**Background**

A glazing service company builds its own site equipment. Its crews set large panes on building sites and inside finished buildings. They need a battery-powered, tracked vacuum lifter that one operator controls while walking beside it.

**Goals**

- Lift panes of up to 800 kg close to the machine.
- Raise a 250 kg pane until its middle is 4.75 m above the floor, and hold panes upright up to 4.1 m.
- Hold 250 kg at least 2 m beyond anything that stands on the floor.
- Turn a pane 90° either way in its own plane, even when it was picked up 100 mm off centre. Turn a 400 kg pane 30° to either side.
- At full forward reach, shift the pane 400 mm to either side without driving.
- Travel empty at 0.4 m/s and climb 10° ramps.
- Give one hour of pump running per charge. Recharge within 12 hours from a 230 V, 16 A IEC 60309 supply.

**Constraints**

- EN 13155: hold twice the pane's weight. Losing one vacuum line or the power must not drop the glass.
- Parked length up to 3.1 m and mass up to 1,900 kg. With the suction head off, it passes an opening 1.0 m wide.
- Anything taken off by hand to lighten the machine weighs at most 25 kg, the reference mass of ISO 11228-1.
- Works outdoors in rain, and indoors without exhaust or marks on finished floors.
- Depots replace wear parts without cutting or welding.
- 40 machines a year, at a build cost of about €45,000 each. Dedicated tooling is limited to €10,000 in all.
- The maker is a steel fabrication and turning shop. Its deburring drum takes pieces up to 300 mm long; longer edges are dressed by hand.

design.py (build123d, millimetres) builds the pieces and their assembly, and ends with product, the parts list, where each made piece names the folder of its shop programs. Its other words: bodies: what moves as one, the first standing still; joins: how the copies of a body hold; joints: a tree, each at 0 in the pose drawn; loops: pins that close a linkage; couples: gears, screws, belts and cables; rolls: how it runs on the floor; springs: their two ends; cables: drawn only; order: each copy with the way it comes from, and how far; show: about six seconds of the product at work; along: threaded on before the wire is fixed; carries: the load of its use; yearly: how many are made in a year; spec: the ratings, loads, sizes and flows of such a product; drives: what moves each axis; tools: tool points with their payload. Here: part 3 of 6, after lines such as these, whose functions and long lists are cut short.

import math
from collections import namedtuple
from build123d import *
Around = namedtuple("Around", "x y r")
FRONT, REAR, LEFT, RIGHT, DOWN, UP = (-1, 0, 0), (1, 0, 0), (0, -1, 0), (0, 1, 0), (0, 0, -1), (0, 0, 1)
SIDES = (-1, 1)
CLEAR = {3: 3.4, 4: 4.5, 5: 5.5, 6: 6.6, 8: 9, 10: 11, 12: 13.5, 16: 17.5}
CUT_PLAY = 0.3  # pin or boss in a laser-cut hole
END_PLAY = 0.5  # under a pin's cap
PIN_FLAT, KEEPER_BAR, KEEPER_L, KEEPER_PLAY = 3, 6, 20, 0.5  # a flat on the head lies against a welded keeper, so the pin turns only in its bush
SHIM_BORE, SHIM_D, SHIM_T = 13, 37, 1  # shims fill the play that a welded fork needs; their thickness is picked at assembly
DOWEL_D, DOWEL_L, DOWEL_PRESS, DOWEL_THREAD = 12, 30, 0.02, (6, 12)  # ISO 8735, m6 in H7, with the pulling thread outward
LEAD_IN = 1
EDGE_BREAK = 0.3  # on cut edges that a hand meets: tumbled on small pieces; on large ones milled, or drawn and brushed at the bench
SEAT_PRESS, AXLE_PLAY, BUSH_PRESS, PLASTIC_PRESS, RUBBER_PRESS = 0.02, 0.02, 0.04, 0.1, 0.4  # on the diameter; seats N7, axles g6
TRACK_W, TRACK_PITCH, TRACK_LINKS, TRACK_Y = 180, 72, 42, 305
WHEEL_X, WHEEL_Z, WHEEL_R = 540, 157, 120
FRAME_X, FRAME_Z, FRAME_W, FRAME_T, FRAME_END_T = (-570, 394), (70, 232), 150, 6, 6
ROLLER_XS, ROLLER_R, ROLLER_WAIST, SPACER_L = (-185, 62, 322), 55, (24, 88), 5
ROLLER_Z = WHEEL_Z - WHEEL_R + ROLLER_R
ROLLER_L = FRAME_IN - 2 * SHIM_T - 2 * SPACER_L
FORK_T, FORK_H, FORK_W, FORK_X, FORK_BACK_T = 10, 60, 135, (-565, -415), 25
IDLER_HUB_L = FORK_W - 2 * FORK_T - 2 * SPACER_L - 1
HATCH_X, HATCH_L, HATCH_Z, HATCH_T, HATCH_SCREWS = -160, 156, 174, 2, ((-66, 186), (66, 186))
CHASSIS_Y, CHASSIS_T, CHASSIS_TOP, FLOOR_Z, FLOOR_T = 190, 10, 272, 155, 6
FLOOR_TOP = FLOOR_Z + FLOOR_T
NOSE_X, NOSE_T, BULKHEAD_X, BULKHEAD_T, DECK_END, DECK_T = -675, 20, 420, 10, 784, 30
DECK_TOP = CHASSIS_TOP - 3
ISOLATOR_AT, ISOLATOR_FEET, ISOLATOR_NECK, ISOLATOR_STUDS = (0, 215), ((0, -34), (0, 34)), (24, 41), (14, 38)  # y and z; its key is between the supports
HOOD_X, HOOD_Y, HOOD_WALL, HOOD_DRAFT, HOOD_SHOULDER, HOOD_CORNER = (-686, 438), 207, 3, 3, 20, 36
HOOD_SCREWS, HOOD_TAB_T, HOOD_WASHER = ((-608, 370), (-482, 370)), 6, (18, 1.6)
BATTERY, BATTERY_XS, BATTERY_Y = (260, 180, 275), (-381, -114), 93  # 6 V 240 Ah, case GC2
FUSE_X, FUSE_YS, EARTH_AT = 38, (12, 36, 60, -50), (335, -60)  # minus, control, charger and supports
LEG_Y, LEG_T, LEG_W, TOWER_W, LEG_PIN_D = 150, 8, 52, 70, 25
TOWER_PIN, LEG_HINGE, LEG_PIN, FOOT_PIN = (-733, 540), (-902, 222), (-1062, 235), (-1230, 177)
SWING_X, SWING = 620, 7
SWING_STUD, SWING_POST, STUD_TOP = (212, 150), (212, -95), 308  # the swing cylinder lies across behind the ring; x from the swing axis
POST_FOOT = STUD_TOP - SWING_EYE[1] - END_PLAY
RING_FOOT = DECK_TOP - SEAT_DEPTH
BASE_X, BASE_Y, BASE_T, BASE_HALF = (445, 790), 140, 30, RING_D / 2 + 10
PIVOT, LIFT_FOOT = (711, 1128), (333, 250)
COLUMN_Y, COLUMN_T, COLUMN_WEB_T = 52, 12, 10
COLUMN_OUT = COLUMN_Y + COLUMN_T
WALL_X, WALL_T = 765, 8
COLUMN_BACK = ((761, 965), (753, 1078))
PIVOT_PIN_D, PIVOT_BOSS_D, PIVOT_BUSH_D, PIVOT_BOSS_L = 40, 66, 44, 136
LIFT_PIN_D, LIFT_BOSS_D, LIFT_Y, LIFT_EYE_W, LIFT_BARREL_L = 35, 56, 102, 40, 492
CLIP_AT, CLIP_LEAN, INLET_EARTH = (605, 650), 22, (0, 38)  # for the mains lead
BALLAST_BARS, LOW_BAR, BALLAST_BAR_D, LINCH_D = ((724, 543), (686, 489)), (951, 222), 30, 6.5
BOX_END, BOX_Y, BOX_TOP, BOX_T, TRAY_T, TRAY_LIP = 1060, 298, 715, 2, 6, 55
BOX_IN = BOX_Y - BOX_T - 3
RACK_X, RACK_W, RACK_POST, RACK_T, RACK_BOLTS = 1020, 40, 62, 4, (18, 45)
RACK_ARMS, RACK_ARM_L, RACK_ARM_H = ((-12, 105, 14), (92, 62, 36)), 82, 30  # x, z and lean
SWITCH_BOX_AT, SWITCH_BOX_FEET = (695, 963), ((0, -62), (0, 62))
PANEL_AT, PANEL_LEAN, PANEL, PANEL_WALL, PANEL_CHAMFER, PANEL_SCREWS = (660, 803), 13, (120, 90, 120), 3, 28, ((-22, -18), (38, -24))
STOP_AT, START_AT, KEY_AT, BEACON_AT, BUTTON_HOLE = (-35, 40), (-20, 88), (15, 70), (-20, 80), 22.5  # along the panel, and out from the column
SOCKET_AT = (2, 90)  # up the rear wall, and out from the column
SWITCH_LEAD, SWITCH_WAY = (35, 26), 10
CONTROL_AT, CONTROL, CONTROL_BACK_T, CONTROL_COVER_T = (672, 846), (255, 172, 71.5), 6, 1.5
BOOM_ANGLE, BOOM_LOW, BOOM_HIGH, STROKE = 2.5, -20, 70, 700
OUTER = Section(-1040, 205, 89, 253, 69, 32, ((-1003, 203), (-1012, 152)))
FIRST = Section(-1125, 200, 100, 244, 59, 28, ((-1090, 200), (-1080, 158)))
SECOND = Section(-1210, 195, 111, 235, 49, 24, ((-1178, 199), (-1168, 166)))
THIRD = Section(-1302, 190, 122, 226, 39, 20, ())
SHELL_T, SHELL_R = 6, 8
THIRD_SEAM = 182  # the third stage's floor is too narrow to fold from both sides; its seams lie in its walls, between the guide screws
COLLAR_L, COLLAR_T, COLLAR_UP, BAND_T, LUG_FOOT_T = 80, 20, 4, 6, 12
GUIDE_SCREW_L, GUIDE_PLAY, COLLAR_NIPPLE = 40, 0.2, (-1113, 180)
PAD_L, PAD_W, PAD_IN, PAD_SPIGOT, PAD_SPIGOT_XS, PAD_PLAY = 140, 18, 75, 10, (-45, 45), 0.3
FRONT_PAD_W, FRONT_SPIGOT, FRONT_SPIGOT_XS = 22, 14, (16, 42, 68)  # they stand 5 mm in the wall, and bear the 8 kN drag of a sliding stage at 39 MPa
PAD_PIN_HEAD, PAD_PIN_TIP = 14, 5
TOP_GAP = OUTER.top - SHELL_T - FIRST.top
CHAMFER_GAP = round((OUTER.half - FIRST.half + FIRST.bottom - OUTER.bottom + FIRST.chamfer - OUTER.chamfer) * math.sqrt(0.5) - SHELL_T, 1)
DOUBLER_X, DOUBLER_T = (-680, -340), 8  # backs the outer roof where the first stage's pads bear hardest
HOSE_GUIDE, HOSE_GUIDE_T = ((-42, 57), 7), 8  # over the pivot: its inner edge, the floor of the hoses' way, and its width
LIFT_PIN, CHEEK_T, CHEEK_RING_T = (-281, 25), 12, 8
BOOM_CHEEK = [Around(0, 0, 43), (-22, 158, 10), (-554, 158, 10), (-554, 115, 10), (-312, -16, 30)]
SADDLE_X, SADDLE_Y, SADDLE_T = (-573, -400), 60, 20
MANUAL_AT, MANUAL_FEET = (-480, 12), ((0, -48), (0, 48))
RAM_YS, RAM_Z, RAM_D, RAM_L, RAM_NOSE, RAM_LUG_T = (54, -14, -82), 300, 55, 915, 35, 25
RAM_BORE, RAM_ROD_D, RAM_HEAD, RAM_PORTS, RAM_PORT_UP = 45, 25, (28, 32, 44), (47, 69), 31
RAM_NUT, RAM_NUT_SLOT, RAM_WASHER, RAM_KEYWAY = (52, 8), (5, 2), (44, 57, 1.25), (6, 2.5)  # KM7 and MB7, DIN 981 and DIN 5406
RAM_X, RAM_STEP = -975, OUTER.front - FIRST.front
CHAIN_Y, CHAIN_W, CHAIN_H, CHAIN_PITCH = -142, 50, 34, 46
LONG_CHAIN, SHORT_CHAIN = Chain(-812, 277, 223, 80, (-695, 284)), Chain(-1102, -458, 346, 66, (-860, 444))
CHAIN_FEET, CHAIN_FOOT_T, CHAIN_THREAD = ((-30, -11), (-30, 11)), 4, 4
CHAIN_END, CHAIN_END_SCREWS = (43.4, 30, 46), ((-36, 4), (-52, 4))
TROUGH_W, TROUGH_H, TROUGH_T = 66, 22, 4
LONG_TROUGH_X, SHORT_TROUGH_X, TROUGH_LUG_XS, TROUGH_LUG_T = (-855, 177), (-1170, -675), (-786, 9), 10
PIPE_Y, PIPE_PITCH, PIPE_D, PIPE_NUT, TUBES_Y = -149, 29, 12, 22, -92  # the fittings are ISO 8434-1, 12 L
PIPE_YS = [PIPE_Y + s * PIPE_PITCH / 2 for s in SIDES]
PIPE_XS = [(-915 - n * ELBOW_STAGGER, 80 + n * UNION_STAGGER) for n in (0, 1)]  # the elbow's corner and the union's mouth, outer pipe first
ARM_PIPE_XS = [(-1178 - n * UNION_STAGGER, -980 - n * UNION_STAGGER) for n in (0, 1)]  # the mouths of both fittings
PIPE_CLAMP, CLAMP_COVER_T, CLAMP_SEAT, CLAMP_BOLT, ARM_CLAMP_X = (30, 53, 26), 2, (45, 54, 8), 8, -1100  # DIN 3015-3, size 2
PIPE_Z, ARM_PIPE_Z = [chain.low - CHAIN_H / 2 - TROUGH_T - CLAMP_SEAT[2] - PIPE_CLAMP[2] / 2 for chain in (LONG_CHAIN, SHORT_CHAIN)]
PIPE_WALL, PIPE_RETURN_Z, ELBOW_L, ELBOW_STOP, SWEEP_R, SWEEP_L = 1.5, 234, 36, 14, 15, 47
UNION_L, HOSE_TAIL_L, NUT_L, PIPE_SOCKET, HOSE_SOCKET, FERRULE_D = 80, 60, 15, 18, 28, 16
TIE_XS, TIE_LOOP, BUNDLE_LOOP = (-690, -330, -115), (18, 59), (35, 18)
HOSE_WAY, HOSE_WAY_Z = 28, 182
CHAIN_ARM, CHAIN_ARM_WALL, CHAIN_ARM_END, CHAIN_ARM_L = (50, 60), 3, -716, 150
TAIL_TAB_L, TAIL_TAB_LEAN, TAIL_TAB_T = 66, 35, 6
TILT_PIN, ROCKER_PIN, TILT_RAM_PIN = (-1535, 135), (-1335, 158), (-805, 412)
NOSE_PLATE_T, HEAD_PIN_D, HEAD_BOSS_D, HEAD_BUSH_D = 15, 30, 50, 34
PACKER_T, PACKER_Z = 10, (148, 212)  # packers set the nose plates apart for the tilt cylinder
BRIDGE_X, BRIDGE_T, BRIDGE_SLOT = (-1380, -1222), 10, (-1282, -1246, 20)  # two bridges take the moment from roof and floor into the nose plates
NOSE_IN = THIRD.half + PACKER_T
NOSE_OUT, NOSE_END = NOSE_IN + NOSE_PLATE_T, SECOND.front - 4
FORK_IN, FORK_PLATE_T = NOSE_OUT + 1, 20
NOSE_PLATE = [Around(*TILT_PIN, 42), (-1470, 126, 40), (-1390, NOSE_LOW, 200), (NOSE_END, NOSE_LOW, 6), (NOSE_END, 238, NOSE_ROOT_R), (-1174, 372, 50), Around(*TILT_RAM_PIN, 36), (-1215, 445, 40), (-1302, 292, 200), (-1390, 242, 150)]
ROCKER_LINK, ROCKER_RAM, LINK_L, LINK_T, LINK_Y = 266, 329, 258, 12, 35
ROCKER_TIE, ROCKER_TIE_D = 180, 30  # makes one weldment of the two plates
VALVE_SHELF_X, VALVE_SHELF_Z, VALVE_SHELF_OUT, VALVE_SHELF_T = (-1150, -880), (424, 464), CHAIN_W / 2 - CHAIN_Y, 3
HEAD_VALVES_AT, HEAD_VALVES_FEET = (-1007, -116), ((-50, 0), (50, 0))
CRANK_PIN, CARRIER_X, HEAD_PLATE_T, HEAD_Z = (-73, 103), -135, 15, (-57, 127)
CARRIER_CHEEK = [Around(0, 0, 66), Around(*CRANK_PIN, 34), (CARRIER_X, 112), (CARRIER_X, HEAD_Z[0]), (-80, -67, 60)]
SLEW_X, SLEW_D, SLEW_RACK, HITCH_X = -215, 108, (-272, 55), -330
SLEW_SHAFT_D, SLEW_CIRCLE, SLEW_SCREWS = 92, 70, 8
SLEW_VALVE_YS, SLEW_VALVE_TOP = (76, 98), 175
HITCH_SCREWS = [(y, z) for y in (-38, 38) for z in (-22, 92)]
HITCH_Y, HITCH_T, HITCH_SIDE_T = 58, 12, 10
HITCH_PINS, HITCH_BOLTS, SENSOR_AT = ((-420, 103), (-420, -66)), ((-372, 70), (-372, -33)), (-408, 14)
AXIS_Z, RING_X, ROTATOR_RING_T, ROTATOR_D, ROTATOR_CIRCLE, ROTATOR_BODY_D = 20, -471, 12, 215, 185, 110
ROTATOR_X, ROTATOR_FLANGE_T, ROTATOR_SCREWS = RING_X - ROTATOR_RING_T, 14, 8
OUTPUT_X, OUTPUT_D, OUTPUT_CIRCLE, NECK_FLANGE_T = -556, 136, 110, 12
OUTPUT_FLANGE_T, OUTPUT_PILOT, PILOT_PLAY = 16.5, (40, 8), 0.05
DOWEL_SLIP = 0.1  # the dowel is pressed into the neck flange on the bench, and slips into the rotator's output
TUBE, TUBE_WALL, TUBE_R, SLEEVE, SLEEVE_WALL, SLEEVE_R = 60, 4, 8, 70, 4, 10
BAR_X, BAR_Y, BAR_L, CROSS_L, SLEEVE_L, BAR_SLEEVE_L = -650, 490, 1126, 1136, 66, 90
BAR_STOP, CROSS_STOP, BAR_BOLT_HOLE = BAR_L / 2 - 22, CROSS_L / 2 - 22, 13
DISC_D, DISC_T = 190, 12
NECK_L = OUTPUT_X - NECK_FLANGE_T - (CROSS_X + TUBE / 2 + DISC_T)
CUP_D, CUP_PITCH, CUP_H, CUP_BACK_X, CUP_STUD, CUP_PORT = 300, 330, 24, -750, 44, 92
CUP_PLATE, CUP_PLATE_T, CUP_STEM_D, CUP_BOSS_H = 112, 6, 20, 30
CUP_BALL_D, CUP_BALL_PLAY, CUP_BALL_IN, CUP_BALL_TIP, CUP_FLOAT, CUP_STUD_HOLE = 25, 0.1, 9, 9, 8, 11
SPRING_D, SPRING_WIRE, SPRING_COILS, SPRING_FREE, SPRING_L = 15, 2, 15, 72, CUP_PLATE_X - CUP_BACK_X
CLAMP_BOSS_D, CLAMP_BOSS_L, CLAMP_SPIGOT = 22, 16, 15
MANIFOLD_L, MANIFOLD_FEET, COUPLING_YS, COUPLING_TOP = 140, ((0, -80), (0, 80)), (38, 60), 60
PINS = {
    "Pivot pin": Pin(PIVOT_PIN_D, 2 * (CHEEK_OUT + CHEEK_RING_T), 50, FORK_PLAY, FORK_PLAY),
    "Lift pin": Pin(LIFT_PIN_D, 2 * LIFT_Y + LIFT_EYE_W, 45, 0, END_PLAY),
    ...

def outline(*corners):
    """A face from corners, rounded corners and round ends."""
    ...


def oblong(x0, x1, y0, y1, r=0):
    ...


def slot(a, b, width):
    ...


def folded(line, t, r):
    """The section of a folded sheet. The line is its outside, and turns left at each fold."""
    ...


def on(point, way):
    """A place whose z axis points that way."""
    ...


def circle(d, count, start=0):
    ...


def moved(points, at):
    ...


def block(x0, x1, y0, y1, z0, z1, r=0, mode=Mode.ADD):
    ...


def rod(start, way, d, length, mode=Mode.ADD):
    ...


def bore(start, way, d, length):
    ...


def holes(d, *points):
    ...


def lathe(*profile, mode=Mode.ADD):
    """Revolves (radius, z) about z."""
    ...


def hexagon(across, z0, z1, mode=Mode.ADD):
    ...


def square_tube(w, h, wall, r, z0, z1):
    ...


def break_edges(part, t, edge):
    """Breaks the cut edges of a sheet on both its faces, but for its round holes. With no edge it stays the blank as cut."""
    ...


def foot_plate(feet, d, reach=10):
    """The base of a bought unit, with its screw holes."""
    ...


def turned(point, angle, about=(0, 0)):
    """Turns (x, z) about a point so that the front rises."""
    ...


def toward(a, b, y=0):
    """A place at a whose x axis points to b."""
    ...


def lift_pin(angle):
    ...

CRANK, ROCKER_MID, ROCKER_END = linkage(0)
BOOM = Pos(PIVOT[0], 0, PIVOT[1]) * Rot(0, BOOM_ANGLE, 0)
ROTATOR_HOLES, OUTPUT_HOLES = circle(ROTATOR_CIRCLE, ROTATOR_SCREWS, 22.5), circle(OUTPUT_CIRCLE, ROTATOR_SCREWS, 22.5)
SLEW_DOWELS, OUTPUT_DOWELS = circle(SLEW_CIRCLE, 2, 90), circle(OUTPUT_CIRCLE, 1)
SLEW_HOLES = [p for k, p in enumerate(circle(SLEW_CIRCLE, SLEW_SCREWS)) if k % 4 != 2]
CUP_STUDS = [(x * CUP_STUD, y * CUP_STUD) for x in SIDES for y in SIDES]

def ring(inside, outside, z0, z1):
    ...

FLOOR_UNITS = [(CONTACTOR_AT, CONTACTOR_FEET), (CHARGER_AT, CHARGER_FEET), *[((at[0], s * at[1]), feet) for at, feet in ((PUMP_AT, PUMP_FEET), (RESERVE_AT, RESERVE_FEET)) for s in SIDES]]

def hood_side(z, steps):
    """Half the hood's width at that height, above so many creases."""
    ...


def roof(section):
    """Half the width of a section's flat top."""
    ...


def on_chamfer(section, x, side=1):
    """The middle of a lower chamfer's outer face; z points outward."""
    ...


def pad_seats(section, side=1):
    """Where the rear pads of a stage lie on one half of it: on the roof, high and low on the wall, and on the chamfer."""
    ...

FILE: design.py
def bore_into(seat, d, depth):
    """A hole from the origin of that place, against its z axis."""
    with Locations(seat):
        Cylinder(d / 2, depth, align=(Align.CENTER, Align.CENTER, Align.MAX), mode=Mode.SUBTRACT)


def pad_holes(section, side=1):
    """For the spigots of the rear pads on roof and wall, and for the pins of the one on the chamfer."""
    for seat, d in zip(pad_seats(section, side), (*3 * [PAD_SPIGOT], PAD_PIN_HEAD)):
        for x in PAD_SPIGOT_XS:
            bore_into(seat * Pos(x, 0), d, SHELL_T + 1)


def half_shell(section, hand, edge):
    """Half of a boom section; the seams lie in the middle of roof and floor, where no pad runs."""
    front, rear, bottom, top, half, corner, screws = section
    with BuildPart() as part:
        extrude(Plane.YZ.offset(front) * folded([(0, bottom), (half - corner, bottom), (half, bottom + corner), (half, top), (0, top)], SHELL_T, SHELL_R), rear - front)
        for x, z in screws:
            bore((x, 0, z), RIGHT, CLEAR[16], half)
        for x in FRONT_SPIGOT_XS:
            bore_into(on_chamfer(section, front + x), FRONT_SPIGOT, SHELL_T + 1)
        if section == FIRST:
            bore((COLLAR_NIPPLE[0], 0, COLLAR_NIPPLE[1]), RIGHT, CLEAR[6], half)
        if section != OUTER:
            pad_holes(section)
        if hand == LEFT:
            mirror(about=Plane.XZ, mode=Mode.REPLACE)
        break_edges(part, SHELL_T, edge)
    return part.part


def make_outer_left_shell(edge=EDGE_BREAK):
    return half_shell(OUTER, LEFT, edge)


def make_outer_right_shell(edge=EDGE_BREAK):
    return half_shell(OUTER, RIGHT, edge)


def make_first_left_shell(edge=EDGE_BREAK):
    return half_shell(FIRST, LEFT, edge)


def make_first_right_shell(edge=EDGE_BREAK):
    return half_shell(FIRST, RIGHT, edge)


def make_second_left_shell(edge=EDGE_BREAK):
    return half_shell(SECOND, LEFT, edge)


def make_second_right_shell(edge=EDGE_BREAK):
    return half_shell(SECOND, RIGHT, edge)


def third_channel(line, edge):
    with BuildPart() as part:
        extrude(Plane.YZ.offset(THIRD.front) * folded(line, SHELL_T, SHELL_R), THIRD.rear - THIRD.front)
        for s in SIDES:
            pad_holes(THIRD, s)
        break_edges(part, SHELL_T, edge)
    return part.part


def make_third_lower_shell(edge=EDGE_BREAK):
    side = [(THIRD.half - THIRD.chamfer, THIRD.bottom), (THIRD.half, THIRD.bottom + THIRD.chamfer), (THIRD.half, THIRD_SEAM)]
    return third_channel([(-y, z) for y, z in side[::-1]] + side, edge)


def make_third_upper_shell(edge=EDGE_BREAK):
    return third_channel([(THIRD.half, THIRD_SEAM), (THIRD.half, THIRD.top), (-THIRD.half, THIRD.top), (-THIRD.half, THIRD_SEAM)], edge)


def collar(section):
    x, low, high = section.front, section.bottom + section.chamfer + COLLAR_UP, section.top - 14
    with BuildPart() as part:
        extrude(outline((x + 2, low, 4), (x + COLLAR_L, low, 4), (x + COLLAR_L - 12, high, 24), (x + 2, high, 20)), COLLAR_T)
        holes(16, *section.screws)
        if section == FIRST:
            holes(6, COLLAR_NIPPLE)
    return part.part


def make_outer_collar():
    return collar(OUTER)


def make_first_collar():
    return collar(FIRST)


def make_second_collar():
    return collar(SECOND)


def band(section):
    """Wraps the underside of a mouth from collar to collar, backs the front pads and covers their holes."""
    flat, rise, lean = section.half - section.chamfer, section.chamfer + COLLAR_UP, BAND_T * math.sqrt(0.5)
    corner, end = (flat + BAND_T * math.tan(math.pi / 8), section.bottom - BAND_T), (flat + rise + lean, section.bottom + rise - lean)
    with BuildPart() as part:
        extrude(Plane.YZ.offset(section.front + 2) * folded([(-end[0], end[1]), (-corner[0], corner[1]), corner, end], BAND_T, 12), COLLAR_L - 2)
    return part.part


def make_outer_band():
    return band(OUTER)


def make_first_band():
    return band(FIRST)


def make_second_band():
    return band(SECOND)


def lug_foot(section):
    """Leads the cylinder's push from the lug out to both walls."""
    with BuildPart() as part:
        block(2, COLLAR_L, -section.half, section.half, 0, LUG_FOOT_T, 4)
    return part.part


def make_outer_lug_foot():
    return lug_foot(OUTER)


def make_first_lug_foot():
    return lug_foot(FIRST)


def make_second_lug_foot():
    return lug_foot(SECOND)


def make_roof_doubler(edge=EDGE_BREAK):
    with BuildPart() as part:
        block(*DOUBLER_X, -roof(OUTER), roof(OUTER), 0, DOUBLER_T, 20)
        break_edges(part, DOUBLER_T, edge)
    return part.part


def make_side_wear_pad():
    """Its two spigots stand in the wall of its stage, and the tube outside keeps it in. The same pad lies on the roof, where the gap is narrower by the shim."""
    with BuildPart() as part:
        block(-PAD_L / 2, PAD_L / 2, -PAD_W / 2, PAD_W / 2, 0, TOP_GAP - PAD_PLAY)
        for x in PAD_SPIGOT_XS:
            rod((x, 0, 0), DOWN, PAD_SPIGOT - PAD_PLAY, SHELL_T)
    return part.part


def rear_strip(t):
    with BuildPart() as part:
        block(-PAD_L / 2, PAD_L / 2, -PAD_W / 2, PAD_W / 2, 0, t)
        holes(PAD_SPIGOT, *[(x, 0) for x in PAD_SPIGOT_XS])
    return part.part


def make_bottom_wear_pad():
    """It cannot pass the front pad, so it slides in at the tail once its stage is home."""
    return rear_strip(CHAMFER_GAP - SHIM_T - PAD_PLAY)


def make_pad_pin():
    """Pressed in from inside the stage until its shoulder meets the shim; its tip holds the bottom pad"""
    head, tip = (PAD_PIN_HEAD + PLASTIC_PRESS) / 2, (PAD_SPIGOT - PAD_PLAY) / 2
    with BuildPart() as part:
        lathe((0, PAD_PLAY - SHELL_T), (head, PAD_PLAY - SHELL_T), (head, -0.5), (head - 0.5, 0), (tip, 0), (tip, PAD_PIN_TIP - 0.5), (tip - 0.5, PAD_PIN_TIP), (0, PAD_PIN_TIP))
    return part.part


def make_rear_pad_shim():
    return rear_strip(SHIM_T)


def make_front_wear_pad():
    """Laid on the chamfer of a mouth before the stage goes in, which then keeps its spigots in the wall."""
    with BuildPart() as part:
        block(0, PAD_L, -FRONT_PAD_W / 2, FRONT_PAD_W / 2, 0, CHAMFER_GAP - SHIM_T - PAD_PLAY)
        for x in FRONT_SPIGOT_XS:
            rod((x, 0, 0), DOWN, FRONT_SPIGOT - PAD_PLAY, SHELL_T)
    return part.part


def make_front_pad_shim():
    with BuildPart() as part:
        block(0, PAD_L, -FRONT_PAD_W / 2, FRONT_PAD_W / 2, 0, SHIM_T)
        holes(FRONT_SPIGOT, *[(x, 0) for x in FRONT_SPIGOT_XS])
    return part.part


def make_boom_cheek(edge=EDGE_BREAK):
    with BuildPart() as part:
        extrude(outline(*BOOM_CHEEK), CHEEK_T)
        holes(PIVOT_PIN_D, (0, 0))
        holes(LIFT_BOSS_D + CUT_PLAY, LIFT_PIN)
        break_edges(part, CHEEK_T, edge)
    return part.part


def make_cheek_ring():
    return ring(PIVOT_PIN_D, 68, 0, CHEEK_RING_T)


def make_hose_guide():
    """Holds the hoses against the near cheek, so that they pass beside the mains inlet when the boom is up."""
    (y, z), w = HOSE_GUIDE
    rise = lambda y: OUTER.bottom - y - OUTER.half + OUTER.chamfer
    with BuildPart() as part:
        extrude(outline((-OUTER.half, z), (y - w, z, 6), (y - w, rise(y - w)), (y, rise(y)), (y, z - w, 12), (-OUTER.half, z - w)), HOSE_GUIDE_T)
    return part.part


def make_boom_saddle():
    with BuildPart() as part:
        block(*SADDLE_X, -SADDLE_Y, SADDLE_Y, 0, SADDLE_T, 8)
        holes(6, *moved(MANUAL_FEET, (MANUAL_AT[0], 0)))
    return part.part


def make_manual_tube():
    drop = OUTER.bottom - SADDLE_T - MANUAL_AT[1]
    with BuildPart() as part:
        foot_plate(MANUAL_FEET, 6)
        block(-20, 20, -20, 20, 0, drop)
        rod((-140, 0, drop), REAR, 74, 300)
        rod((-62, 0, drop), REAR, 82, 44)  # screw cap
    return part.part


def make_tail_tab():
    with BuildPart() as part:
        tip = turned((0, TAIL_TAB_L), TAIL_TAB_LEAN)
        extrude(Plane.XZ * folded([(-45, 0), (0, 0), tip], TAIL_TAB_T, 10), 30, both=True)
        bore((tip[0] * 0.68, 0, tip[1] * 0.68), (-tip[1] / TAIL_TAB_L, 0, tip[0] / TAIL_TAB_L), 20, TAIL_TAB_T)
    return part.part


def make_outer_lug():
    """The lugs are welded on a mandrel that keeps them square to their tube."""
    y, foot = RAM_YS[0], OUTER.top + LUG_FOOT_T
    with BuildPart() as part:
        extrude(outline((y - 42, foot), (OUTER.half, foot), Around(y, RAM_Z, 29), (y - 29, foot + 16, 20)), RAM_LUG_T)
        holes(RAM_NOSE + CUT_PLAY, (y, RAM_Z))
    return part.part


def make_first_lug():
    a, b, _ = RAM_YS
    with BuildPart() as part:
        extrude(outline((b - 33, FIRST.top + LUG_FOOT_T), (FIRST.half, FIRST.top + LUG_FOOT_T), Around(a, RAM_Z, 24), Around(b, RAM_Z, 29)), RAM_LUG_T)
        holes(CLEAR[16], (a, RAM_Z))
        holes(RAM_NOSE + CUT_PLAY, (b, RAM_Z))
    return part.part


ARM_TOP = SHORT_CHAIN.low - CHAIN_H / 2 - TROUGH_T
ARM_Z = ARM_TOP - CHAIN_ARM[1] / 2

def make_second_lug():
    _, b, c = RAM_YS
    foot, top, inner, out = SECOND.top + LUG_FOOT_T, RAM_Z + 31, CHAIN_Y + TROUGH_W / 2, PIPE_YS[0] - 22
    with BuildPart() as part:
        extrude(outline((22, foot), (b + 24, top, 15), (inner + 7, top, 4), (inner + 1, ARM_TOP), (out, ARM_TOP, 5), (out, foot + 5, 6), (-SECOND.half - 10, foot + 5), (-SECOND.half, foot)), RAM_LUG_T)
        holes(CLEAR[16], (b, RAM_Z))
        holes(RAM_NOSE + CUT_PLAY, (c, RAM_Z))
        block(PIPE_YS[0] - 9, CHAIN_Y + 21, ARM_Z - 31, ARM_Z + 19, 0, RAM_LUG_T, 6, Mode.SUBTRACT)  # way for pipes and hoses
    return part.part


def make_third_lug():
    y = RAM_YS[2]
    with BuildPart() as part:
        extrude(outline((-NOSE_OUT, RAM_Z - 50), (-NOSE_OUT, RAM_Z + 50), Around(y - 2, RAM_Z, 22)), RAM_LUG_T)
        holes(CLEAR[16], (y, RAM_Z))
    return part.part


RAM_NOSE_L, RAM_STUD_L, RAM_PISTON = RAM_LUG_T + 11, RAM_LUG_T + 17, -STROKE - 80
RAM_HEAD_Z, RAM_ROD_END = RAM_NOSE_L + 2, (22, 22)


def make_telescope_barrel():
    """z runs forward from the shoulder that bears on the lug, and y downward."""
    r, inside, gland = RAM_D / 2, RAM_BORE / 2 + 0.05, RAM_ROD_D / 2 + 0.05
    with BuildPart() as part:
        lathe((0, -RAM_L), (r - 3, -RAM_L), (r, 3 - RAM_L), (r, 0), (RAM_NOSE / 2, 0), (RAM_NOSE / 2, RAM_NOSE_L), (gland, RAM_NOSE_L), (gland, -40), (inside, -40), (inside, RAM_PISTON - 0.4), (0, RAM_PISTON - 0.4))
        block(-13, 13, -RAM_PORT_UP - 8, -24, RAM_PORTS[0] - RAM_STEP - 10, RAM_PORTS[1] - RAM_STEP + 10, 2)  # holding valve, with the ports to the next cylinder
        block(-RAM_KEYWAY[0] / 2, RAM_KEYWAY[0] / 2, -r, RAM_KEYWAY[1] - RAM_NOSE / 2, RAM_LUG_T - 3, RAM_NOSE_L, mode=Mode.SUBTRACT)  # for the tab washer
    return part.part


def make_barrel_washer():
    """Its inner tab lies in the barrel's keyway, and one outer tab is bent into a slot of the nut; the others are drawn flat"""
    (rim, tips, t), (key, depth), (wide, deep) = RAM_WASHER, RAM_KEYWAY, RAM_NUT_SLOT
    half, floor = wide / 2 - 0.2, RAM_NUT[0] / 2 - deep
    with BuildPart() as part:
        with BuildSketch():
            Circle(rim / 2)
            with PolarLocations(0, 12, -90 + 360 / 13, 360 * 12 / 13):
                add(oblong(0, tips / 2, -half, half))
            Circle((RAM_NOSE + CUT_PLAY) / 2, mode=Mode.SUBTRACT)
            add(oblong(0.2 - key / 2, key / 2 - 0.2, -floor - t, depth - (RAM_NOSE + CUT_PLAY) / 2))
        extrude(amount=t)
        block(-half, half, -floor - t, -floor, t, t + 4)
    return part.part


def make_barrel_nut():
    (d, h), (wide, deep) = RAM_NUT, RAM_NUT_SLOT
    with BuildPart() as part:
        add(ring(RAM_NOSE, d, 0, h))
        extrude([Rot(0, 0, 90 * k) * oblong(d / 2 - deep, d, -wide / 2, wide / 2) for k in range(4)], h, dir=UP, mode=Mode.SUBTRACT)
    return part.part


def make_telescope_rod():
    piston, r, (d, length) = RAM_PISTON - 0.2, RAM_ROD_D / 2, RAM_ROD_END
    with BuildPart() as part:
        lathe((0, piston), (RAM_BORE / 2, piston), (RAM_BORE / 2, piston + 40), (r, piston + 40), (r, RAM_HEAD_Z), (d / 2, RAM_HEAD_Z), (d / 2, RAM_HEAD_Z + length), (0, RAM_HEAD_Z + length))
    return part.part


def make_rod_head():
    """It has two G1/4 elbows and a socket; its stud sits on a ball, so the rod follows the bending boom freely."""
    w, h, length = RAM_HEAD
    with BuildPart() as part:
        block(-w / 2, w / 2, -h / 2, h / 2, RAM_HEAD_Z, RAM_HEAD_Z + length, 3)
        rod((0, 0, RAM_STEP), DOWN, RAM_ROD_D, RAM_STEP - RAM_HEAD_Z - length)
        rod((0, 0, RAM_STEP), UP, 16, RAM_STUD_L)
        for z in RAM_PORTS:
            block(-9, 9, -RAM_PORT_UP - 8, -h / 2, z - 9, z + 9, 3)
        bore((0, 0, RAM_HEAD_Z), UP, RAM_ROD_END[0], RAM_ROD_END[1] + 3)
    return part.part


def chain_pivots(chain):
    """The pivots of an energy chain, from its fixed end round the bend to its moving end."""
    start, bend, low, radius, end = chain
    top = (bend, low + 2 * radius)
    way = Wire([Edge.make_line((start, low), (bend, low)), Edge.make_tangent_arc((bend, low), (1, 0), top), Edge.make_line(top, end)])
    links = round(way.length / CHAIN_PITCH)
    return [way @ (k / links) for k in range(links + 1)]


def energy_chain(chain):
    pivots, half, r = chain_pivots(chain), CHAIN_W / 2, CHAIN_H / 2
    links = [Pos((a + b) / 2) * Rot(0, 0, math.degrees(math.atan2((b - a).Y, (b - a).X))) for a, b in zip(pivots, pivots[1:])]
    reach = (pivots[1] - pivots[0]).length / 2
    strap = outline(Around(-reach, 0, r - 1), Around(reach, 0, r - 1))
    cheek = outline((7 - reach, -r), Around(reach, 0, r - 3), (7 - reach, r), (19 - reach, 0, 14))
    with BuildPart() as part:
        for z, skin in ((half - 6, half - 3), (2 - half, -half)):
            with BuildSketch(Plane.XY.offset(z)):
                with Locations(*links):
                    add(strap)
            extrude(amount=4)
            extrude([Pos(0, 0, skin) * link * cheek for link in links], 3, dir=UP)
        extrude([Pos(0, 0, 4 - half) * link * oblong(-12, 12, y, y + 3) for link in links for y in (-r + 0.5, r - 3.5)], CHAIN_W - 8, dir=UP)  # cross bars
        holes(8, *pivots[1:])
        block(chain.start - 40, chain.start + 8, chain.low - r, chain.low - r + CHAIN_FOOT_T, 1 - half, half - 1)  # end bracket
        for x, z in CHAIN_FEET:
            with Locations(on((chain.start + x, chain.low - r + CHAIN_FOOT_T, z), RIGHT)):
                CounterSinkHole(CLEAR[CHAIN_THREAD] / 2, 1.12 * CHAIN_THREAD, CHAIN_FOOT_T, 90)
    return part.part


def make_long_energy_chain():
    return energy_chain(LONG_CHAIN)


def make_short_energy_chain():
    return energy_chain(SHORT_CHAIN)


def make_chain_pin():
    with BuildPart() as part:
        lathe((0, -4), (4, -4), (4, 0), (7, 0), (7, 1.8), (0, 1.8))
    return part.part


def make_chain_end():
    """The bracket at a chain's moving end, about its last pivot: two tongues in the last link, and a plug that is screwed to the next stage."""
    (w, h, length), start = CHAIN_END, -CHAIN_H / 2 - 1
    tongue = CHAIN_W / 2 - 6.2
    with BuildPart() as part:
        extrude(Plane.YZ.offset(start - length) * oblong(-h / 2, h / 2, -w / 2, w / 2, 3), length)
        extrude(Plane.YZ.offset(start - length) * oblong(3 - h / 2, h / 2 - 3, 4.5 - w / 2, w / 2 - 4.5), length, mode=Mode.SUBTRACT)
        for z in (-tongue, tongue - 1.6):
            extrude(Plane.XY.offset(z) * outline((start - 1, -11), Around(0, 0, 9), (start - 1, 11)), 1.6)
        for x, y in CHAIN_END_SCREWS:
            bore((x, y, w / 2), DOWN, 5, 4.5)
    return part.part


def trough(span, chain, edge):
    half = TROUGH_W / 2
    with BuildPart() as part:
        extrude(Plane.YZ.offset(span[0]) * folded([(-half, TROUGH_H), (-half, 0), (half, 0), (half, TROUGH_H)], TROUGH_T, TROUGH_T), span[1] - span[0])
        holes(CHAIN_THREAD, *moved(CHAIN_FEET, (chain.start, 0)))
        break_edges(part, TROUGH_T, edge)
    return part.part


def make_long_trough(edge=EDGE_BREAK):
    return trough(LONG_TROUGH_X, LONG_CHAIN, edge)


def make_short_trough(edge=EDGE_BREAK):
    return trough(SHORT_TROUGH_X, SHORT_CHAIN, edge)


def make_trough_lug():
    low, top, out = HOSE_WAY_Z - HOSE_WAY / 2 - TROUGH_LUG_T, LONG_CHAIN.low - CHAIN_H / 2 - TROUGH_T, PIPE_Y + CLAMP_SEAT[1] / 2
    with BuildPart() as part:
        extrude(outline((-OUTER.half, low), (-OUTER.half, top), (out, top), (out, low, 12)), TROUGH_LUG_T)
        holes(HOSE_WAY, (TUBES_Y, HOSE_WAY_Z))  # vacuum hoses and bus cable
    return part.part


def make_clamp_seat():
    l, w, t = CLAMP_SEAT
    with BuildPart() as part:
        block(-l / 2, l / 2, -w / 2, w / 2, 0, t, 3)
        holes(CLAMP_BOLT, (0, 0))
    return part.part


def make_pipe_clamp():
    """Both halves and the cover plate are drawn as one"""
    l, w, h = PIPE_CLAMP
    with BuildPart() as part:
        block(-l / 2, l / 2, -w / 2, w / 2, 0, h + CLAMP_COVER_T, 2)
        holes(CLEAR[CLAMP_BOLT], (0, 0))
        for y in PIPE_YS:
            bore((-l / 2, y - PIPE_Y, h / 2), REAR, PIPE_D, l)
    return part.part


def pipe(length):
    return ring(PIPE_D - 2 * PIPE_WALL, PIPE_D, 0, length)


def boom_pipe(front, rear):
    return pipe(rear + PIPE_SOCKET - front - ELBOW_STOP)


def make_outer_boom_pipe():
    return boom_pipe(*PIPE_XS[0])


def make_inner_boom_pipe():
    return boom_pipe(*PIPE_XS[1])


def make_arm_pipe():
    front, rear = ARM_PIPE_XS[0]
    return pipe(rear - front + 2 * PIPE_SOCKET)


def straight_fitting(length, *nuts):
    """The pipe comes in at z = 0, and the hose at the ferrule."""
    with BuildPart() as part:
        rod((0, 0, 0), UP, FERRULE_D, length)
        hexagon(19, NUT_L + 4, NUT_L + 11)
        for z in nuts:
            hexagon(PIPE_NUT, z, z + NUT_L)
        holes(8, (0, 0))
        bore((0, 0, 0), UP, PIPE_D, PIPE_SOCKET)
        bore((0, 0, length), DOWN, 10, HOSE_SOCKET)
    return part.part


def make_pipe_union():
    return straight_fitting(UNION_L, 0, 2 * NUT_L)


def make_hose_tail():
    return straight_fitting(HOSE_TAIL_L, 0)


def make_pipe_elbow():
    """The pipes leave it along x and along z."""
    with BuildPart() as part:
        block(-9, ELBOW_STOP, -8.5, 8.5, -9, ELBOW_STOP, 2)
        for way, turn in ((REAR, 30), (UP, 0)):
            rod((0, 0, 0), way, FERRULE_D, ELBOW_L)
            extrude(on((0, 0, 0), way) * Pos(0, 0, ELBOW_L - NUT_L) * outline(*circle(PIPE_NUT / math.cos(math.pi / 6), 6, turn)), NUT_L)
        for way in (REAR, UP):
            bore(Vector(way) * -4, way, 8, ELBOW_L)
            bore(Vector(way) * ELBOW_STOP, way, PIPE_D, ELBOW_L)
    return part.part


def make_hose_elbow():
    """A swept hose end, about the corner of the elbow that takes its standpipe."""
    top = PIPE_RETURN_Z - PIPE_Z
    with BuildPart() as part:
        rod((0, 0, ELBOW_STOP), UP, PIPE_D, top - SWEEP_R - ELBOW_STOP)
        revolve(Pos(0, 0, top - SWEEP_R) * Face(Wire.make_circle(PIPE_D / 2)), Axis((SWEEP_R, 0, top - SWEEP_R), RIGHT), 90)
        rod((SWEEP_R, 0, top), REAR, FERRULE_D, SWEEP_L - SWEEP_R)
        bore((SWEEP_L, 0, top), FRONT, 10, HOSE_SOCKET)
    return part.part


def tie(w, h):
    with BuildPart() as part:
        square_tube(w + 3, h + 3, 1.5, 7, -2.5, 2.5)
        block(w / 2 + 1, w / 2 + 8, -4, 4, -4, 4, 1)
    return part.part


def make_cable_tie():
    return tie(*TIE_LOOP)


def make_bundle_tie():
    return tie(*BUNDLE_LOOP)


def make_chain_arm():
    """Hangs under the short trough, and takes the long chain's moving end."""
    start = CHAIN_ARM_END - CHAIN_ARM_L
    with BuildPart() as part:
        square_tube(*CHAIN_ARM, CHAIN_ARM_WALL, 6, 0, CHAIN_ARM_L)
        for x, z in moved(CHAIN_END_SCREWS, LONG_CHAIN.end):
            bore((0, z - ARM_Z, x - start), FRONT, CLEAR[5], CHAIN_ARM[0] / 2)
    return part.part


# ======== Boom nose and tilt linkage


def make_nose_plate(edge=EDGE_BREAK):
    with BuildPart() as part:
        extrude(outline(*NOSE_PLATE), NOSE_PLATE_T)
        holes(HEAD_BOSS_D + CUT_PLAY, TILT_PIN, ROCKER_PIN)
        holes(HEAD_PIN_D, TILT_RAM_PIN)
        break_edges(part, NOSE_PLATE_T, edge)
    return part.part


def make_nose_packer():
    with BuildPart() as part:
        block(THIRD.front, NOSE_END, *PACKER_Z, 0, PACKER_T, 4)
    return part.part


def make_nose_bridge():
    """Welded to the tube through its slot and along its edges, and then with 6 mm fillets to both nose plates."""
    x0, x1, wide = BRIDGE_SLOT
    with BuildPart() as part:
        block(*BRIDGE_X, -NOSE_IN, NOSE_IN, 0, BRIDGE_T, 2)
        extrude(slot((x0, 0), (x1, 0), wide), BRIDGE_T, mode=Mode.SUBTRACT)
    return part.part


def make_valve_shelf():
    (x0, x1), (z0, z1) = VALVE_SHELF_X, VALVE_SHELF_Z
    with BuildPart() as part:
        extrude(Plane.YZ.offset(x0) * folded([(-NOSE_OUT, z0), (-NOSE_OUT, z1), (-VALVE_SHELF_OUT, z1), (-VALVE_SHELF_OUT, z0)], VALVE_SHELF_T, 3), x1 - x0)
        for x, y in moved(HEAD_VALVES_FEET, HEAD_VALVES_AT):
            bore((x, y, z1), DOWN, CLEAR[6], VALVE_SHELF_T)
        for x, z in moved(CHAIN_END_SCREWS, SHORT_CHAIN.end):
            bore((x, -VALVE_SHELF_OUT, z), RIGHT, CLEAR[5], VALVE_SHELF_T)
    return part.part


def make_head_valve_block():
    with BuildPart() as part:
        block(-75, 75, -42, 42, 0, 95, 4)
        for x, y in HEAD_VALVES_FEET:
            bore((x, y, 0), UP, 6, 14)
        for y in (-22, 22):
            rod((75, y, 26), REAR, 40, 60)  # solenoids
            rod((75, y, 78), REAR, 18, 72)
            rod((-75, y, 84), FRONT, 16, 40)  # relief valves
            rod((52, y, 95), UP, 18, 45)  # hose elbows
            rod((-50, y, 95), UP, 18, 22)
        block(103, 132, -38, 38, 58, 94, 3)  # plugs
    return part.part


def make_rocker_plate():
    with BuildPart() as part:
        extrude(slot((0, 0), (ROCKER_RAM, 0), 68), FORK_PLATE_T)
        holes(HEAD_PIN_D, (0, 0), (ROCKER_LINK, 0), (ROCKER_RAM, 0))
    return part.part


def make_rocker_tie():
    with BuildPart() as part:
        rod((0, 0, -FORK_IN), UP, ROCKER_TIE_D, 2 * FORK_IN)
    return part.part


def make_link_plate(edge=EDGE_BREAK):
    with BuildPart() as part:
        extrude(outline(Around(0, 0, 33), (70, -28, 60), (LINK_L - 70, -28, 60), Around(LINK_L, 0, 33), (LINK_L - 70, 28, 60), (70, 28, 60)), LINK_T)
        holes(HEAD_BOSS_D + CUT_PLAY, (0, 0), (LINK_L, 0))
        break_edges(part, LINK_T, edge)
    return part.part


# ======== Head


def make_carrier_cheek():
    with BuildPart() as part:
        extrude(outline(*CARRIER_CHEEK), FORK_PLATE_T)
        holes(HEAD_PIN_D, (0, 0), CRANK_PIN)
    return part.part


def make_carrier_front():
    half = FORK_IN + FORK_PLATE_T
    with BuildPart() as part:
        extrude(oblong(-half, half, *HEAD_Z), HEAD_PLATE_T)
    return part.part


def make_slew_jaw():
    """The dowel holes of jaw and shaft are drilled undersize, and reamed together once the screws are tight"""
    x = CARRIER_X - HEAD_PLATE_T - SLEW_X
    with BuildPart() as part:
        extrude(outline(Around(0, 0, SLEW_D / 2), (x, -60), (x, 60)), HEAD_PLATE_T)
        holes(CLEAR[12], *SLEW_HOLES)
        holes(DOWEL_D, *SLEW_DOWELS)
    return part.part


JAW_Z = (HEAD_Z[0] + HEAD_PLATE_T, HEAD_Z[1] - HEAD_PLATE_T)
SHAFT_Z = (JAW_Z[0], JAW_Z[1] - SHIM_T)


def make_slew_shim():
    """Fills the play between the shaft and the upper jaw; its thickness is picked at assembly"""
    with BuildPart() as part:
        rod((0, 0, 0), UP, SLEW_SHAFT_D, SHIM_T)
        holes(CLEAR[12], *SLEW_HOLES, *SLEW_DOWELS)
    return part.part


def make_slew_actuator_housing():
    (z0, z1), x, z, foot = SHAFT_Z, SLEW_RACK[0] - SLEW_X, SLEW_RACK[1], HITCH_X - SLEW_X
    with BuildPart() as part:
        rod((0, 0, z0 + 0.5), UP, SLEW_D, z1 - z0 - 1)
        block(foot, -30, -SLEW_D / 2, SLEW_D / 2, z0 + 0.5, z1 - 0.5, 6)
        extrude(Plane.XZ * oblong(x - 34, x + 34, z - 34, z + 34, 5), 112, both=True)  # rack and its pistons
        for u, v in [(u, v) for u in (-25, 0, 25) for v in (-25, 0, 25) if u or v]:  # screws of the end caps
            rod((x + u, -115, z + v), RIGHT, 8, 230)
        block(x - 20, x + 20, SLEW_VALVE_YS[0] - 12, SLEW_VALVE_YS[1] + 12, z + 34, SLEW_VALVE_TOP - 22, 3)  # holding valve
        for y in SLEW_VALVE_YS:
            rod((x, y, SLEW_VALVE_TOP), DOWN, 17, 22)
        holes(SLEW_SHAFT_D + 0.1, (0, 0))
        for y, height in HITCH_SCREWS:
            bore((foot, y, height), REAR, 12, 24)
    return part.part


def make_slew_actuator_shaft():
    z0, z1 = SHAFT_Z
    with BuildPart() as part:
        rod((0, 0, z0), UP, SLEW_SHAFT_D, z1 - z0)
        for x, y in SLEW_HOLES + SLEW_DOWELS:
            bore((x, y, z0), UP, 12, 20)
            bore((x, y, z1), DOWN, 12, 20)
    return part.part


def make_hitch_back():
    half = HITCH_Y + HITCH_T
    with BuildPart() as part:
        extrude(oblong(-half, half, -88, HEAD_Z[1]), HEAD_PLATE_T)
        holes(CLEAR[12], *HITCH_SCREWS)
    return part.part


def make_hitch_lug():
    x = HITCH_X - HEAD_PLATE_T
    with BuildPart() as part:
        extrude(outline((x, -88), (x, HEAD_Z[1]), Around(*HITCH_PINS[0], 29), Around(*HITCH_PINS[1], 29)), HITCH_T)
        holes(HEAD_PIN_D, *HITCH_PINS)
        holes(10, *HITCH_BOLTS)
    return part.part


def make_rotator_side():
    with BuildPart() as part:
        extrude(outline((RING_X, -88), (RING_X + 14, -104, 8), (-350, -92, 8), (-350, 130, 8), (RING_X + 14, 138, 8), (RING_X, 124)), HITCH_SIDE_T)
        holes(HEAD_PIN_D, *HITCH_PINS)
        holes(CLEAR[10], *HITCH_BOLTS)
        holes(10, SENSOR_AT)
    return part.part


def make_rotator_ring():
    with BuildPart() as part:
        rod((0, 0, 0), UP, ROTATOR_D, ROTATOR_RING_T)
        holes(ROTATOR_BODY_D + CUT_PLAY, (0, 0))
        holes(10, *ROTATOR_HOLES)
    return part.part


OUTPUT_Z = ROTATOR_X - OUTPUT_X


def make_rotator_case():
    with BuildPart() as part:
        lathe((0, -122), (40, -122), (40, -70), (ROTATOR_BODY_D / 2, -62), (ROTATOR_BODY_D / 2, 0), (ROTATOR_D / 2, 0), (ROTATOR_D / 2, ROTATOR_FLANGE_T), (72, ROTATOR_FLANGE_T), (70, OUTPUT_Z - 17), (45.05, OUTPUT_Z - 17), (45.05, 0), (0, 0))
        holes(CLEAR[10], *ROTATOR_HOLES)
    return part.part


def make_rotator_output():
    back, pilot, tip = OUTPUT_Z - OUTPUT_FLANGE_T, (OUTPUT_PILOT[0] - PILOT_PLAY) / 2, OUTPUT_Z + OUTPUT_PILOT[1]
    with BuildPart() as part:
        lathe((0, 0.1), (45, 0.1), (45, back), (OUTPUT_D / 2, back), (OUTPUT_D / 2, OUTPUT_Z), (pilot, OUTPUT_Z), (pilot, tip - LEAD_IN), (pilot - LEAD_IN, tip), (0, tip))
        for x, y in OUTPUT_HOLES:
            bore((x, y, OUTPUT_Z), DOWN, 10, OUTPUT_FLANGE_T)
        for x, y in OUTPUT_DOWELS:
            bore((x, y, OUTPUT_Z), DOWN, DOWEL_D + DOWEL_SLIP, OUTPUT_FLANGE_T)
    return part.part


def make_head_inclinometer():
    with BuildPart() as part:
        lathe((0, -HITCH_SIDE_T), (5, -HITCH_SIDE_T), (5, 0), (26, 0), (26, 14), (23, 17), (0, 17))
    return part.part


# ======== Cup frame


def make_neck_flange():
    with BuildPart() as part:
        rod((0, 0, 0), UP, OUTPUT_D, NECK_FLANGE_T)
        holes(CLEAR[10], *OUTPUT_HOLES)
        holes(OUTPUT_PILOT[0], (0, 0))
        holes(DOWEL_D, *OUTPUT_DOWELS)
    return part.part


def make_neck_tube():
    with BuildPart() as part:
        square_tube(TUBE, TUBE, TUBE_WALL, TUBE_R, 0, NECK_L)
    return part.part


def make_frame_disc():
    with BuildPart() as part:
        rod((0, 0, 0), UP, DISC_D, DISC_T)
    return part.part


def make_cross_tube():
    with BuildPart() as part:
        square_tube(TUBE, TUBE, TUBE_WALL, TUBE_R, -CROSS_L / 2, CROSS_L / 2)
        for _, z in MANIFOLD_FEET:
            bore((0, -TUBE / 2, z), RIGHT, 4, TUBE)
        for s in SIDES:  # a bolt goes through each bar's sleeve, and a stop screw stands beyond it
            bore((0, -TUBE / 2, s * BAR_Y), RIGHT, BAR_BOLT_HOLE, TUBE)
            bore((0, 0, s * CROSS_STOP), LEFT, CLEAR[8], TUBE / 2)
    return part.part


def make_cup_bar():
    with BuildPart() as part:
        square_tube(TUBE, TUBE, TUBE_WALL, TUBE_R, -BAR_L / 2, BAR_L / 2)
        for s in SIDES:  # stop screws keep the sleeves on
            bore((0, 0, s * BAR_STOP), LEFT, CLEAR[8], TUBE / 2)
    return part.part


def make_bar_sleeve():
    with BuildPart() as part:
        square_tube(SLEEVE, SLEEVE, SLEEVE_WALL, SLEEVE_R, -BAR_SLEEVE_L / 2, BAR_SLEEVE_L / 2)
        bore((0, -SLEEVE / 2, 0), RIGHT, BAR_BOLT_HOLE, SLEEVE)
    return part.part


CORNER = (math.sqrt(0.5), -math.sqrt(0.5), 0)
SLEEVE_CORNER = (SLEEVE / 2 - SLEEVE_R) * math.sqrt(2) + SLEEVE_R
TUBE_CORNER = (TUBE / 2 - TUBE_R) * math.sqrt(2) + TUBE_R


def make_cup_sleeve():
    with BuildPart() as part:
        square_tube(SLEEVE, SLEEVE, SLEEVE_WALL, SLEEVE_R, -SLEEVE_L / 2, SLEEVE_L / 2)
        bore((0, 0, 0), CORNER, CLAMP_SPIGOT, SLEEVE)
    return part.part


def make_clamp_boss():
    r, neck = CLAMP_BOSS_D / 2, CLAMP_SPIGOT / 2 - 0.05
    with BuildPart() as part:
        lathe((5, -SLEEVE_WALL), (neck, -SLEEVE_WALL), (neck, 0), (r, 0), (r, CLAMP_BOSS_L - LEAD_IN), (r - LEAD_IN, CLAMP_BOSS_L), (5, CLAMP_BOSS_L))
    return part.part


def make_clamp_lever():
    """Its tip is at z = 0."""
    with BuildPart() as part:
        lathe((0, 0), (5, 0), (5, 32), (9.5, 32), (9.5, 46), (11, 48), (11, 60), (6, 62), (6, 65), (0, 65))
        extrude(Plane.XZ * outline((0, 47), (40, 53, 40), (92, 72, 3), (90, 80, 3), (38, 63, 40), (0, 59)), 6.5, both=True)
    return part.part


def make_cup_plate():
    half = CUP_PLATE / 2
    with BuildPart() as part:
        block(-half, half, -half, half, 0, CUP_PLATE_T, 10)
        holes(CUP_STUD_HOLE, *CUP_STUDS)
        holes(14.3, (0, 0))
    return part.part


def make_cup_stem():
    """The cup floats on its ball against four springs, and rocks 2 degrees on it to lie flat on the pane."""
    r, ball, centre = CUP_STEM_D / 2, (CUP_BALL_D - CUP_BALL_PLAY) / 2, SPRING_L - CUP_BOSS_H + CUP_BALL_IN
    with BuildPart() as part:
        with Locations((0, 0, centre)):
            Sphere(ball)
        split(bisect_by=Plane.XY.offset(centre + CUP_BALL_TIP), keep=Keep.BOTTOM)
        lathe((0, 1 - CUP_PLATE_T), (7, 1 - CUP_PLATE_T), (7, 0), (r, 0), (r, centre), (0, centre))
    return part.part


def make_cup_spring():
    """Drawn as the room that its coils take"""
    return ring(SPRING_D - 2 * SPRING_WIRE, SPRING_D, 0, SPRING_L)


def make_vacuum_cup():
    """Its back is at z = 0 and its lip at the top. Rubber lip and aluminium plate are drawn as one"""
    r, floor = CUP_D / 2, CUP_BALL_IN + CUP_BALL_TIP + CUP_FLOAT - CUP_BOSS_H
    with BuildPart() as part:
        lathe((0, floor), (CUP_BALL_D / 2, floor), (CUP_BALL_D / 2, -CUP_BOSS_H), (22, -CUP_BOSS_H), (22, 4 - CUP_BOSS_H), (27, 4 - CUP_BOSS_H), (27, -CUP_BOSS_H), (33, -CUP_BOSS_H), (33, 0), (108, 0, 10), (116, 4), (128, 4, 6), (133, 11), (r, CUP_H - 3), (r, CUP_H), (r - 5, CUP_H), (r - 24, 17), (0, 17))
        for x, y in CUP_STUDS:
            bore((x, y, 0), UP, 8, 15)
        rod((CUP_PORT, 0, 0), DOWN, 15, 20)  # G1/4 coupling
        bore((CUP_PORT, 0, -20), UP, 6.5, 40)
    return part.part


def make_vacuum_manifold():
    with BuildPart() as part:
        foot_plate(MANIFOLD_FEET, 4)
        block(-20, 20, -MANIFOLD_L / 2, MANIFOLD_L / 2, 0, 36, 3)
        for y in [s * y for s in SIDES for y in COUPLING_YS]:  # self-sealing couplings
            rod((0, y, 36), UP, 16, COUPLING_TOP - 36)
        rod((4, 0, 36), UP, 10, 40)
        for s in SIDES:  # the coils that set the valve to suck and to release
            rod((0, s * 19, 36), UP, 18, 26)
        rod((-6, 0, 96), REAR, 50, 22)  # gauge
    return part.part


def make_tube_plug():
    """Its ribs are drawn as a plain spigot"""
    inside = (TUBE + BUSH_PRESS) / 2 - TUBE_WALL
    with BuildPart() as part:
        block(-TUBE / 2, TUBE / 2, -TUBE / 2, TUBE / 2, 0, 3, TUBE_R)
        block(-inside, inside, -inside, inside, -12, 0, TUBE_R - TUBE_WALL)
    return part.part


# ======== Where each copy goes; left (the near side) comes before right


def upright(y):
    """A plate's x and y become x and z; its thickness runs from y toward the left."""
    return on((0, y, 0), LEFT)


def pair(inside, t, frame=Pos(), y=0):
    return [frame * upright(y - inside), frame * upright(y + inside + t)]


def across(x):
    """A plate's x and y become y and z; its thickness runs rearward from x."""
    return on((x, 0, 0), REAR)


def beside(point, y, side, frame=Pos()):
    """At (x, z) and y, facing that side."""
    return frame * on((point[0], y, point[1]), (0, side, 0))


def both_ends(point, half, frame=Pos(), y=0):
    return [beside(point, y + s * half, s, frame) for s in SIDES]


def pinned(name, point, frame=Pos(), y=0, side=-1, turn=0):
    """The cap is on that side; the flat or the cross hole looks down, unless it is turned."""
    return beside(point, y + side * (PINS[name].grip / 2 + PINS[name].cap_play), side, frame) * Rot(0, 0, turn + 180 * (side > 0))


def keeper_of(name):
    _, grip, head, _, play = PINS[name]
    return [place * on((-KEEPER_L / 2, PIN_FLAT - (head + KEEPER_BAR) / 2 - KEEPER_PLAY, -grip - play - KEEPER_BAR / 2), REAR) for place in PLACES[name]]


def between(a, b, frame=Pos()):
    """Half way from a to b, with z along the way."""
    return frame * on((Vector(a) + Vector(b)) / 2, tuple((Vector(b) - Vector(a)).normalized()))


def spread(frames, points, z=0):
    return [frame * Pos(x, y, z) for frame in frames for x, y in points]


TRACKS = [s * TRACK_Y for s in SIDES]
ROLLERS = [((x, ROLLER_Z), y) for y in TRACKS for x in ROLLER_XS]
IDLERS = [((-WHEEL_X, WHEEL_Z), y) for y in TRACKS]
WHEELS = [(*wheel, ROLLER_L / 2) for wheel in ROLLERS] + [(*wheel, IDLER_HUB_L / 2) for wheel in IDLERS]
TENSIONERS = [on((FORK_X[1] + FORK_BACK_T, y, WHEEL_Z), REAR) for y in TRACKS]
ROLLER_SEATS = [beside((x, ROLLER_Z), s * (TRACK_Y + FRAME_W / 2), s) for s in SIDES for x in ROLLER_XS]
WHEEL_MOTORS = both_ends((WHEEL_X, WHEEL_Z), CHASSIS_Y + CHASSIS_T)
HATCHES = [Pos(HATCH_X, y, 0) * Rot(0, 0, turn) for y, turn in zip(TRACKS, (0, 180))]
HATCH_SEATS = [beside(p, -FRAME_W / 2 - HATCH_T, -1, hatch) for hatch in HATCHES for p in HATCH_SCREWS]
HOOD_FACES = [Pos(0, s * hood_side(HOOD_SCREWS[0][1], 2), HOOD_SCREWS[0][1]) * Rot(s * HOOD_DRAFT, 0, 0) for s in SIDES]
HOOD_SEATS = [beside((x, 0.2), 0, s, face) for s, face in zip(SIDES, HOOD_FACES) for x, _ in HOOD_SCREWS]
FLOOR_PLACES = [Pos(*at, FLOOR_TOP) for at, _ in FLOOR_UNITS]
ISOLATOR = across(NOSE_X + NOSE_T) * Pos(*ISOLATOR_AT)
STRAP_Z = FLOOR_TOP + BATTERY[2]
LEGS = [s * LEG_Y for s in SIDES]
ACTUATORS = [toward(TOWER_PIN, LEG_PIN, y) for y in LEGS]
SLEWING_RING, DECK = Pos(SWING_X, 0, RING_FOOT), Pos(SWING_X, 0, DECK_TOP)
SWING_PINS = [on((SWING_X + x, y, z), way) for (x, y), z, way in ((SWING_STUD, STUD_TOP, UP), (SWING_POST, POST_FOOT, DOWN))]
SWING_RAM = Location(Plane((SWING_X + SWING_STUD[0], SWING_STUD[1], (STUD_TOP + POST_FOOT) / 2), x_dir=LEFT, z_dir=FRONT))

BALLAST_PLACES = [*[(p, BASE_Y) for p in BALLAST_BARS], (LOW_BAR, BOX_IN)]
LIFT_PINS = [pinned("Lift pin", LIFT_PIN, BOOM, turn=90)]
LIFT_BOSSES = [place * Pos(0, 0, -LIFT_Y - LIFT_EYE_W / 2 - END_PLAY) for place in LIFT_PINS]
LIFT_RAMS = [toward(LIFT_FOOT, lift_pin(BOOM_ANGLE), s * LIFT_Y) for s in SIDES]
BACK_PLATE = toward(*COLUMN_BACK) * Pos(math.dist(*COLUMN_BACK) / 2, 0, 0) * Rot(180, 0, -90)
EARTHS = [Pos(*EARTH_AT, FLOOR_TOP), BACK_PLATE * on((*INLET_EARTH, -COLUMN_WEB_T), DOWN)]
WALL = across(WALL_X + WALL_T)
RACK = Pos(RACK_X, 0, BOX_TOP)
RACK_ARM_PLACES = [RACK * Pos(x, 0, z) * Rot(0, lean, 0) for x, z, lean in RACK_ARMS]
SWITCH_BOX = beside(SWITCH_BOX_AT, -COLUMN_OUT, -1)
PANEL_PLACE = Pos(PANEL_AT[0], -COLUMN_OUT, PANEL_AT[1]) * Rot(0, PANEL_LEAN, 0) * upright(0)
FITTINGS = [PANEL_PLACE * on((x, s * PANEL[1] / 2, z), (0, s, 0)) for (x, z), s in ((STOP_AT, 1), (START_AT, 1), (KEY_AT, 1), (BEACON_AT, -1))] + [PANEL_PLACE * on((PANEL[0] / 2, *SOCKET_AT), REAR)]
PANEL_ENTRY, MAINS_ENTRY = beside(PANEL_AT, -COLUMN_OUT, -1), BACK_PLATE * on((0, 0, -COLUMN_WEB_T), DOWN)
SWITCH_ENTRY = PANEL_PLACE * on((SWITCH_LEAD[0], PANEL[1] / 2, SWITCH_LEAD[1]), RIGHT)
CONTROL_BOX = beside(CONTROL_AT, COLUMN_OUT, 1) * Rot(0, 0, 180)
CONTROL_FLOOR = CONTROL_BOX * Pos(0, 0, CONTROL_BACK_T)
SECTIONS = (OUTER, FIRST, SECOND, THIRD)
PAD_SEATS = [[BOOM * seat for seat in pad_seats(section, s)] for section in SECTIONS[1:] for s in SIDES]
MOUTHS = [BOOM * on_chamfer(section, section.front, s) for section in SECTIONS[:3] for s in SIDES]
FRONT_PAD_SEATS = [mouth * on((0, 0, -SHELL_T), DOWN) for mouth in MOUTHS]
RAMS = [BOOM * on((RAM_X - k * RAM_STEP, y, RAM_Z), FRONT) for k, y in enumerate(RAM_YS)]
LUGS = [BOOM * across(RAM_X - k * RAM_STEP - RAM_LUG_T) for k in range(4)]
TROUGHS = [BOOM * Pos(0, CHAIN_Y, chain.low - CHAIN_H / 2 - TROUGH_T) for chain in (LONG_CHAIN, SHORT_CHAIN)]
CHAIN_ENDS = [BOOM * upright(CHAIN_Y) * Pos(*chain.end) for chain in (LONG_CHAIN, SHORT_CHAIN)]
CLAMP_SEATS = [trough * on((x, PIPE_Y - CHAIN_Y, 0), DOWN) for trough, x in (*[(TROUGHS[0], x + TROUGH_LUG_T / 2) for x in TROUGH_LUG_XS], (TROUGHS[1], ARM_CLAMP_X))]
ELBOWS = [BOOM * Pos(front, y, PIPE_Z) for (front, _), y in zip(PIPE_XS, PIPE_YS)]
UP_THE_COLUMN = [(452, -25, 590), (478, -38, 760), (511, -48, 926), (545, -55, 1025), (580, -59, 1100)]
UNDER_THE_TAIL = [(-100, -59, 76), (41, -59, 76), (124, -59, 44), (245, -62, -4), (352, -70, 8), (362, -85, 110)]
MANUAL = BOOM * on((MANUAL_AT[0], 0, OUTER.bottom - SADDLE_T), DOWN)
HEAD_VALVES = BOOM * Pos(*HEAD_VALVES_AT, VALVE_SHELF_Z[1])
TILT_RAM = BOOM * toward(TILT_RAM_PIN, ROCKER_END)
ROCKER = BOOM * toward(ROCKER_PIN, ROCKER_END)
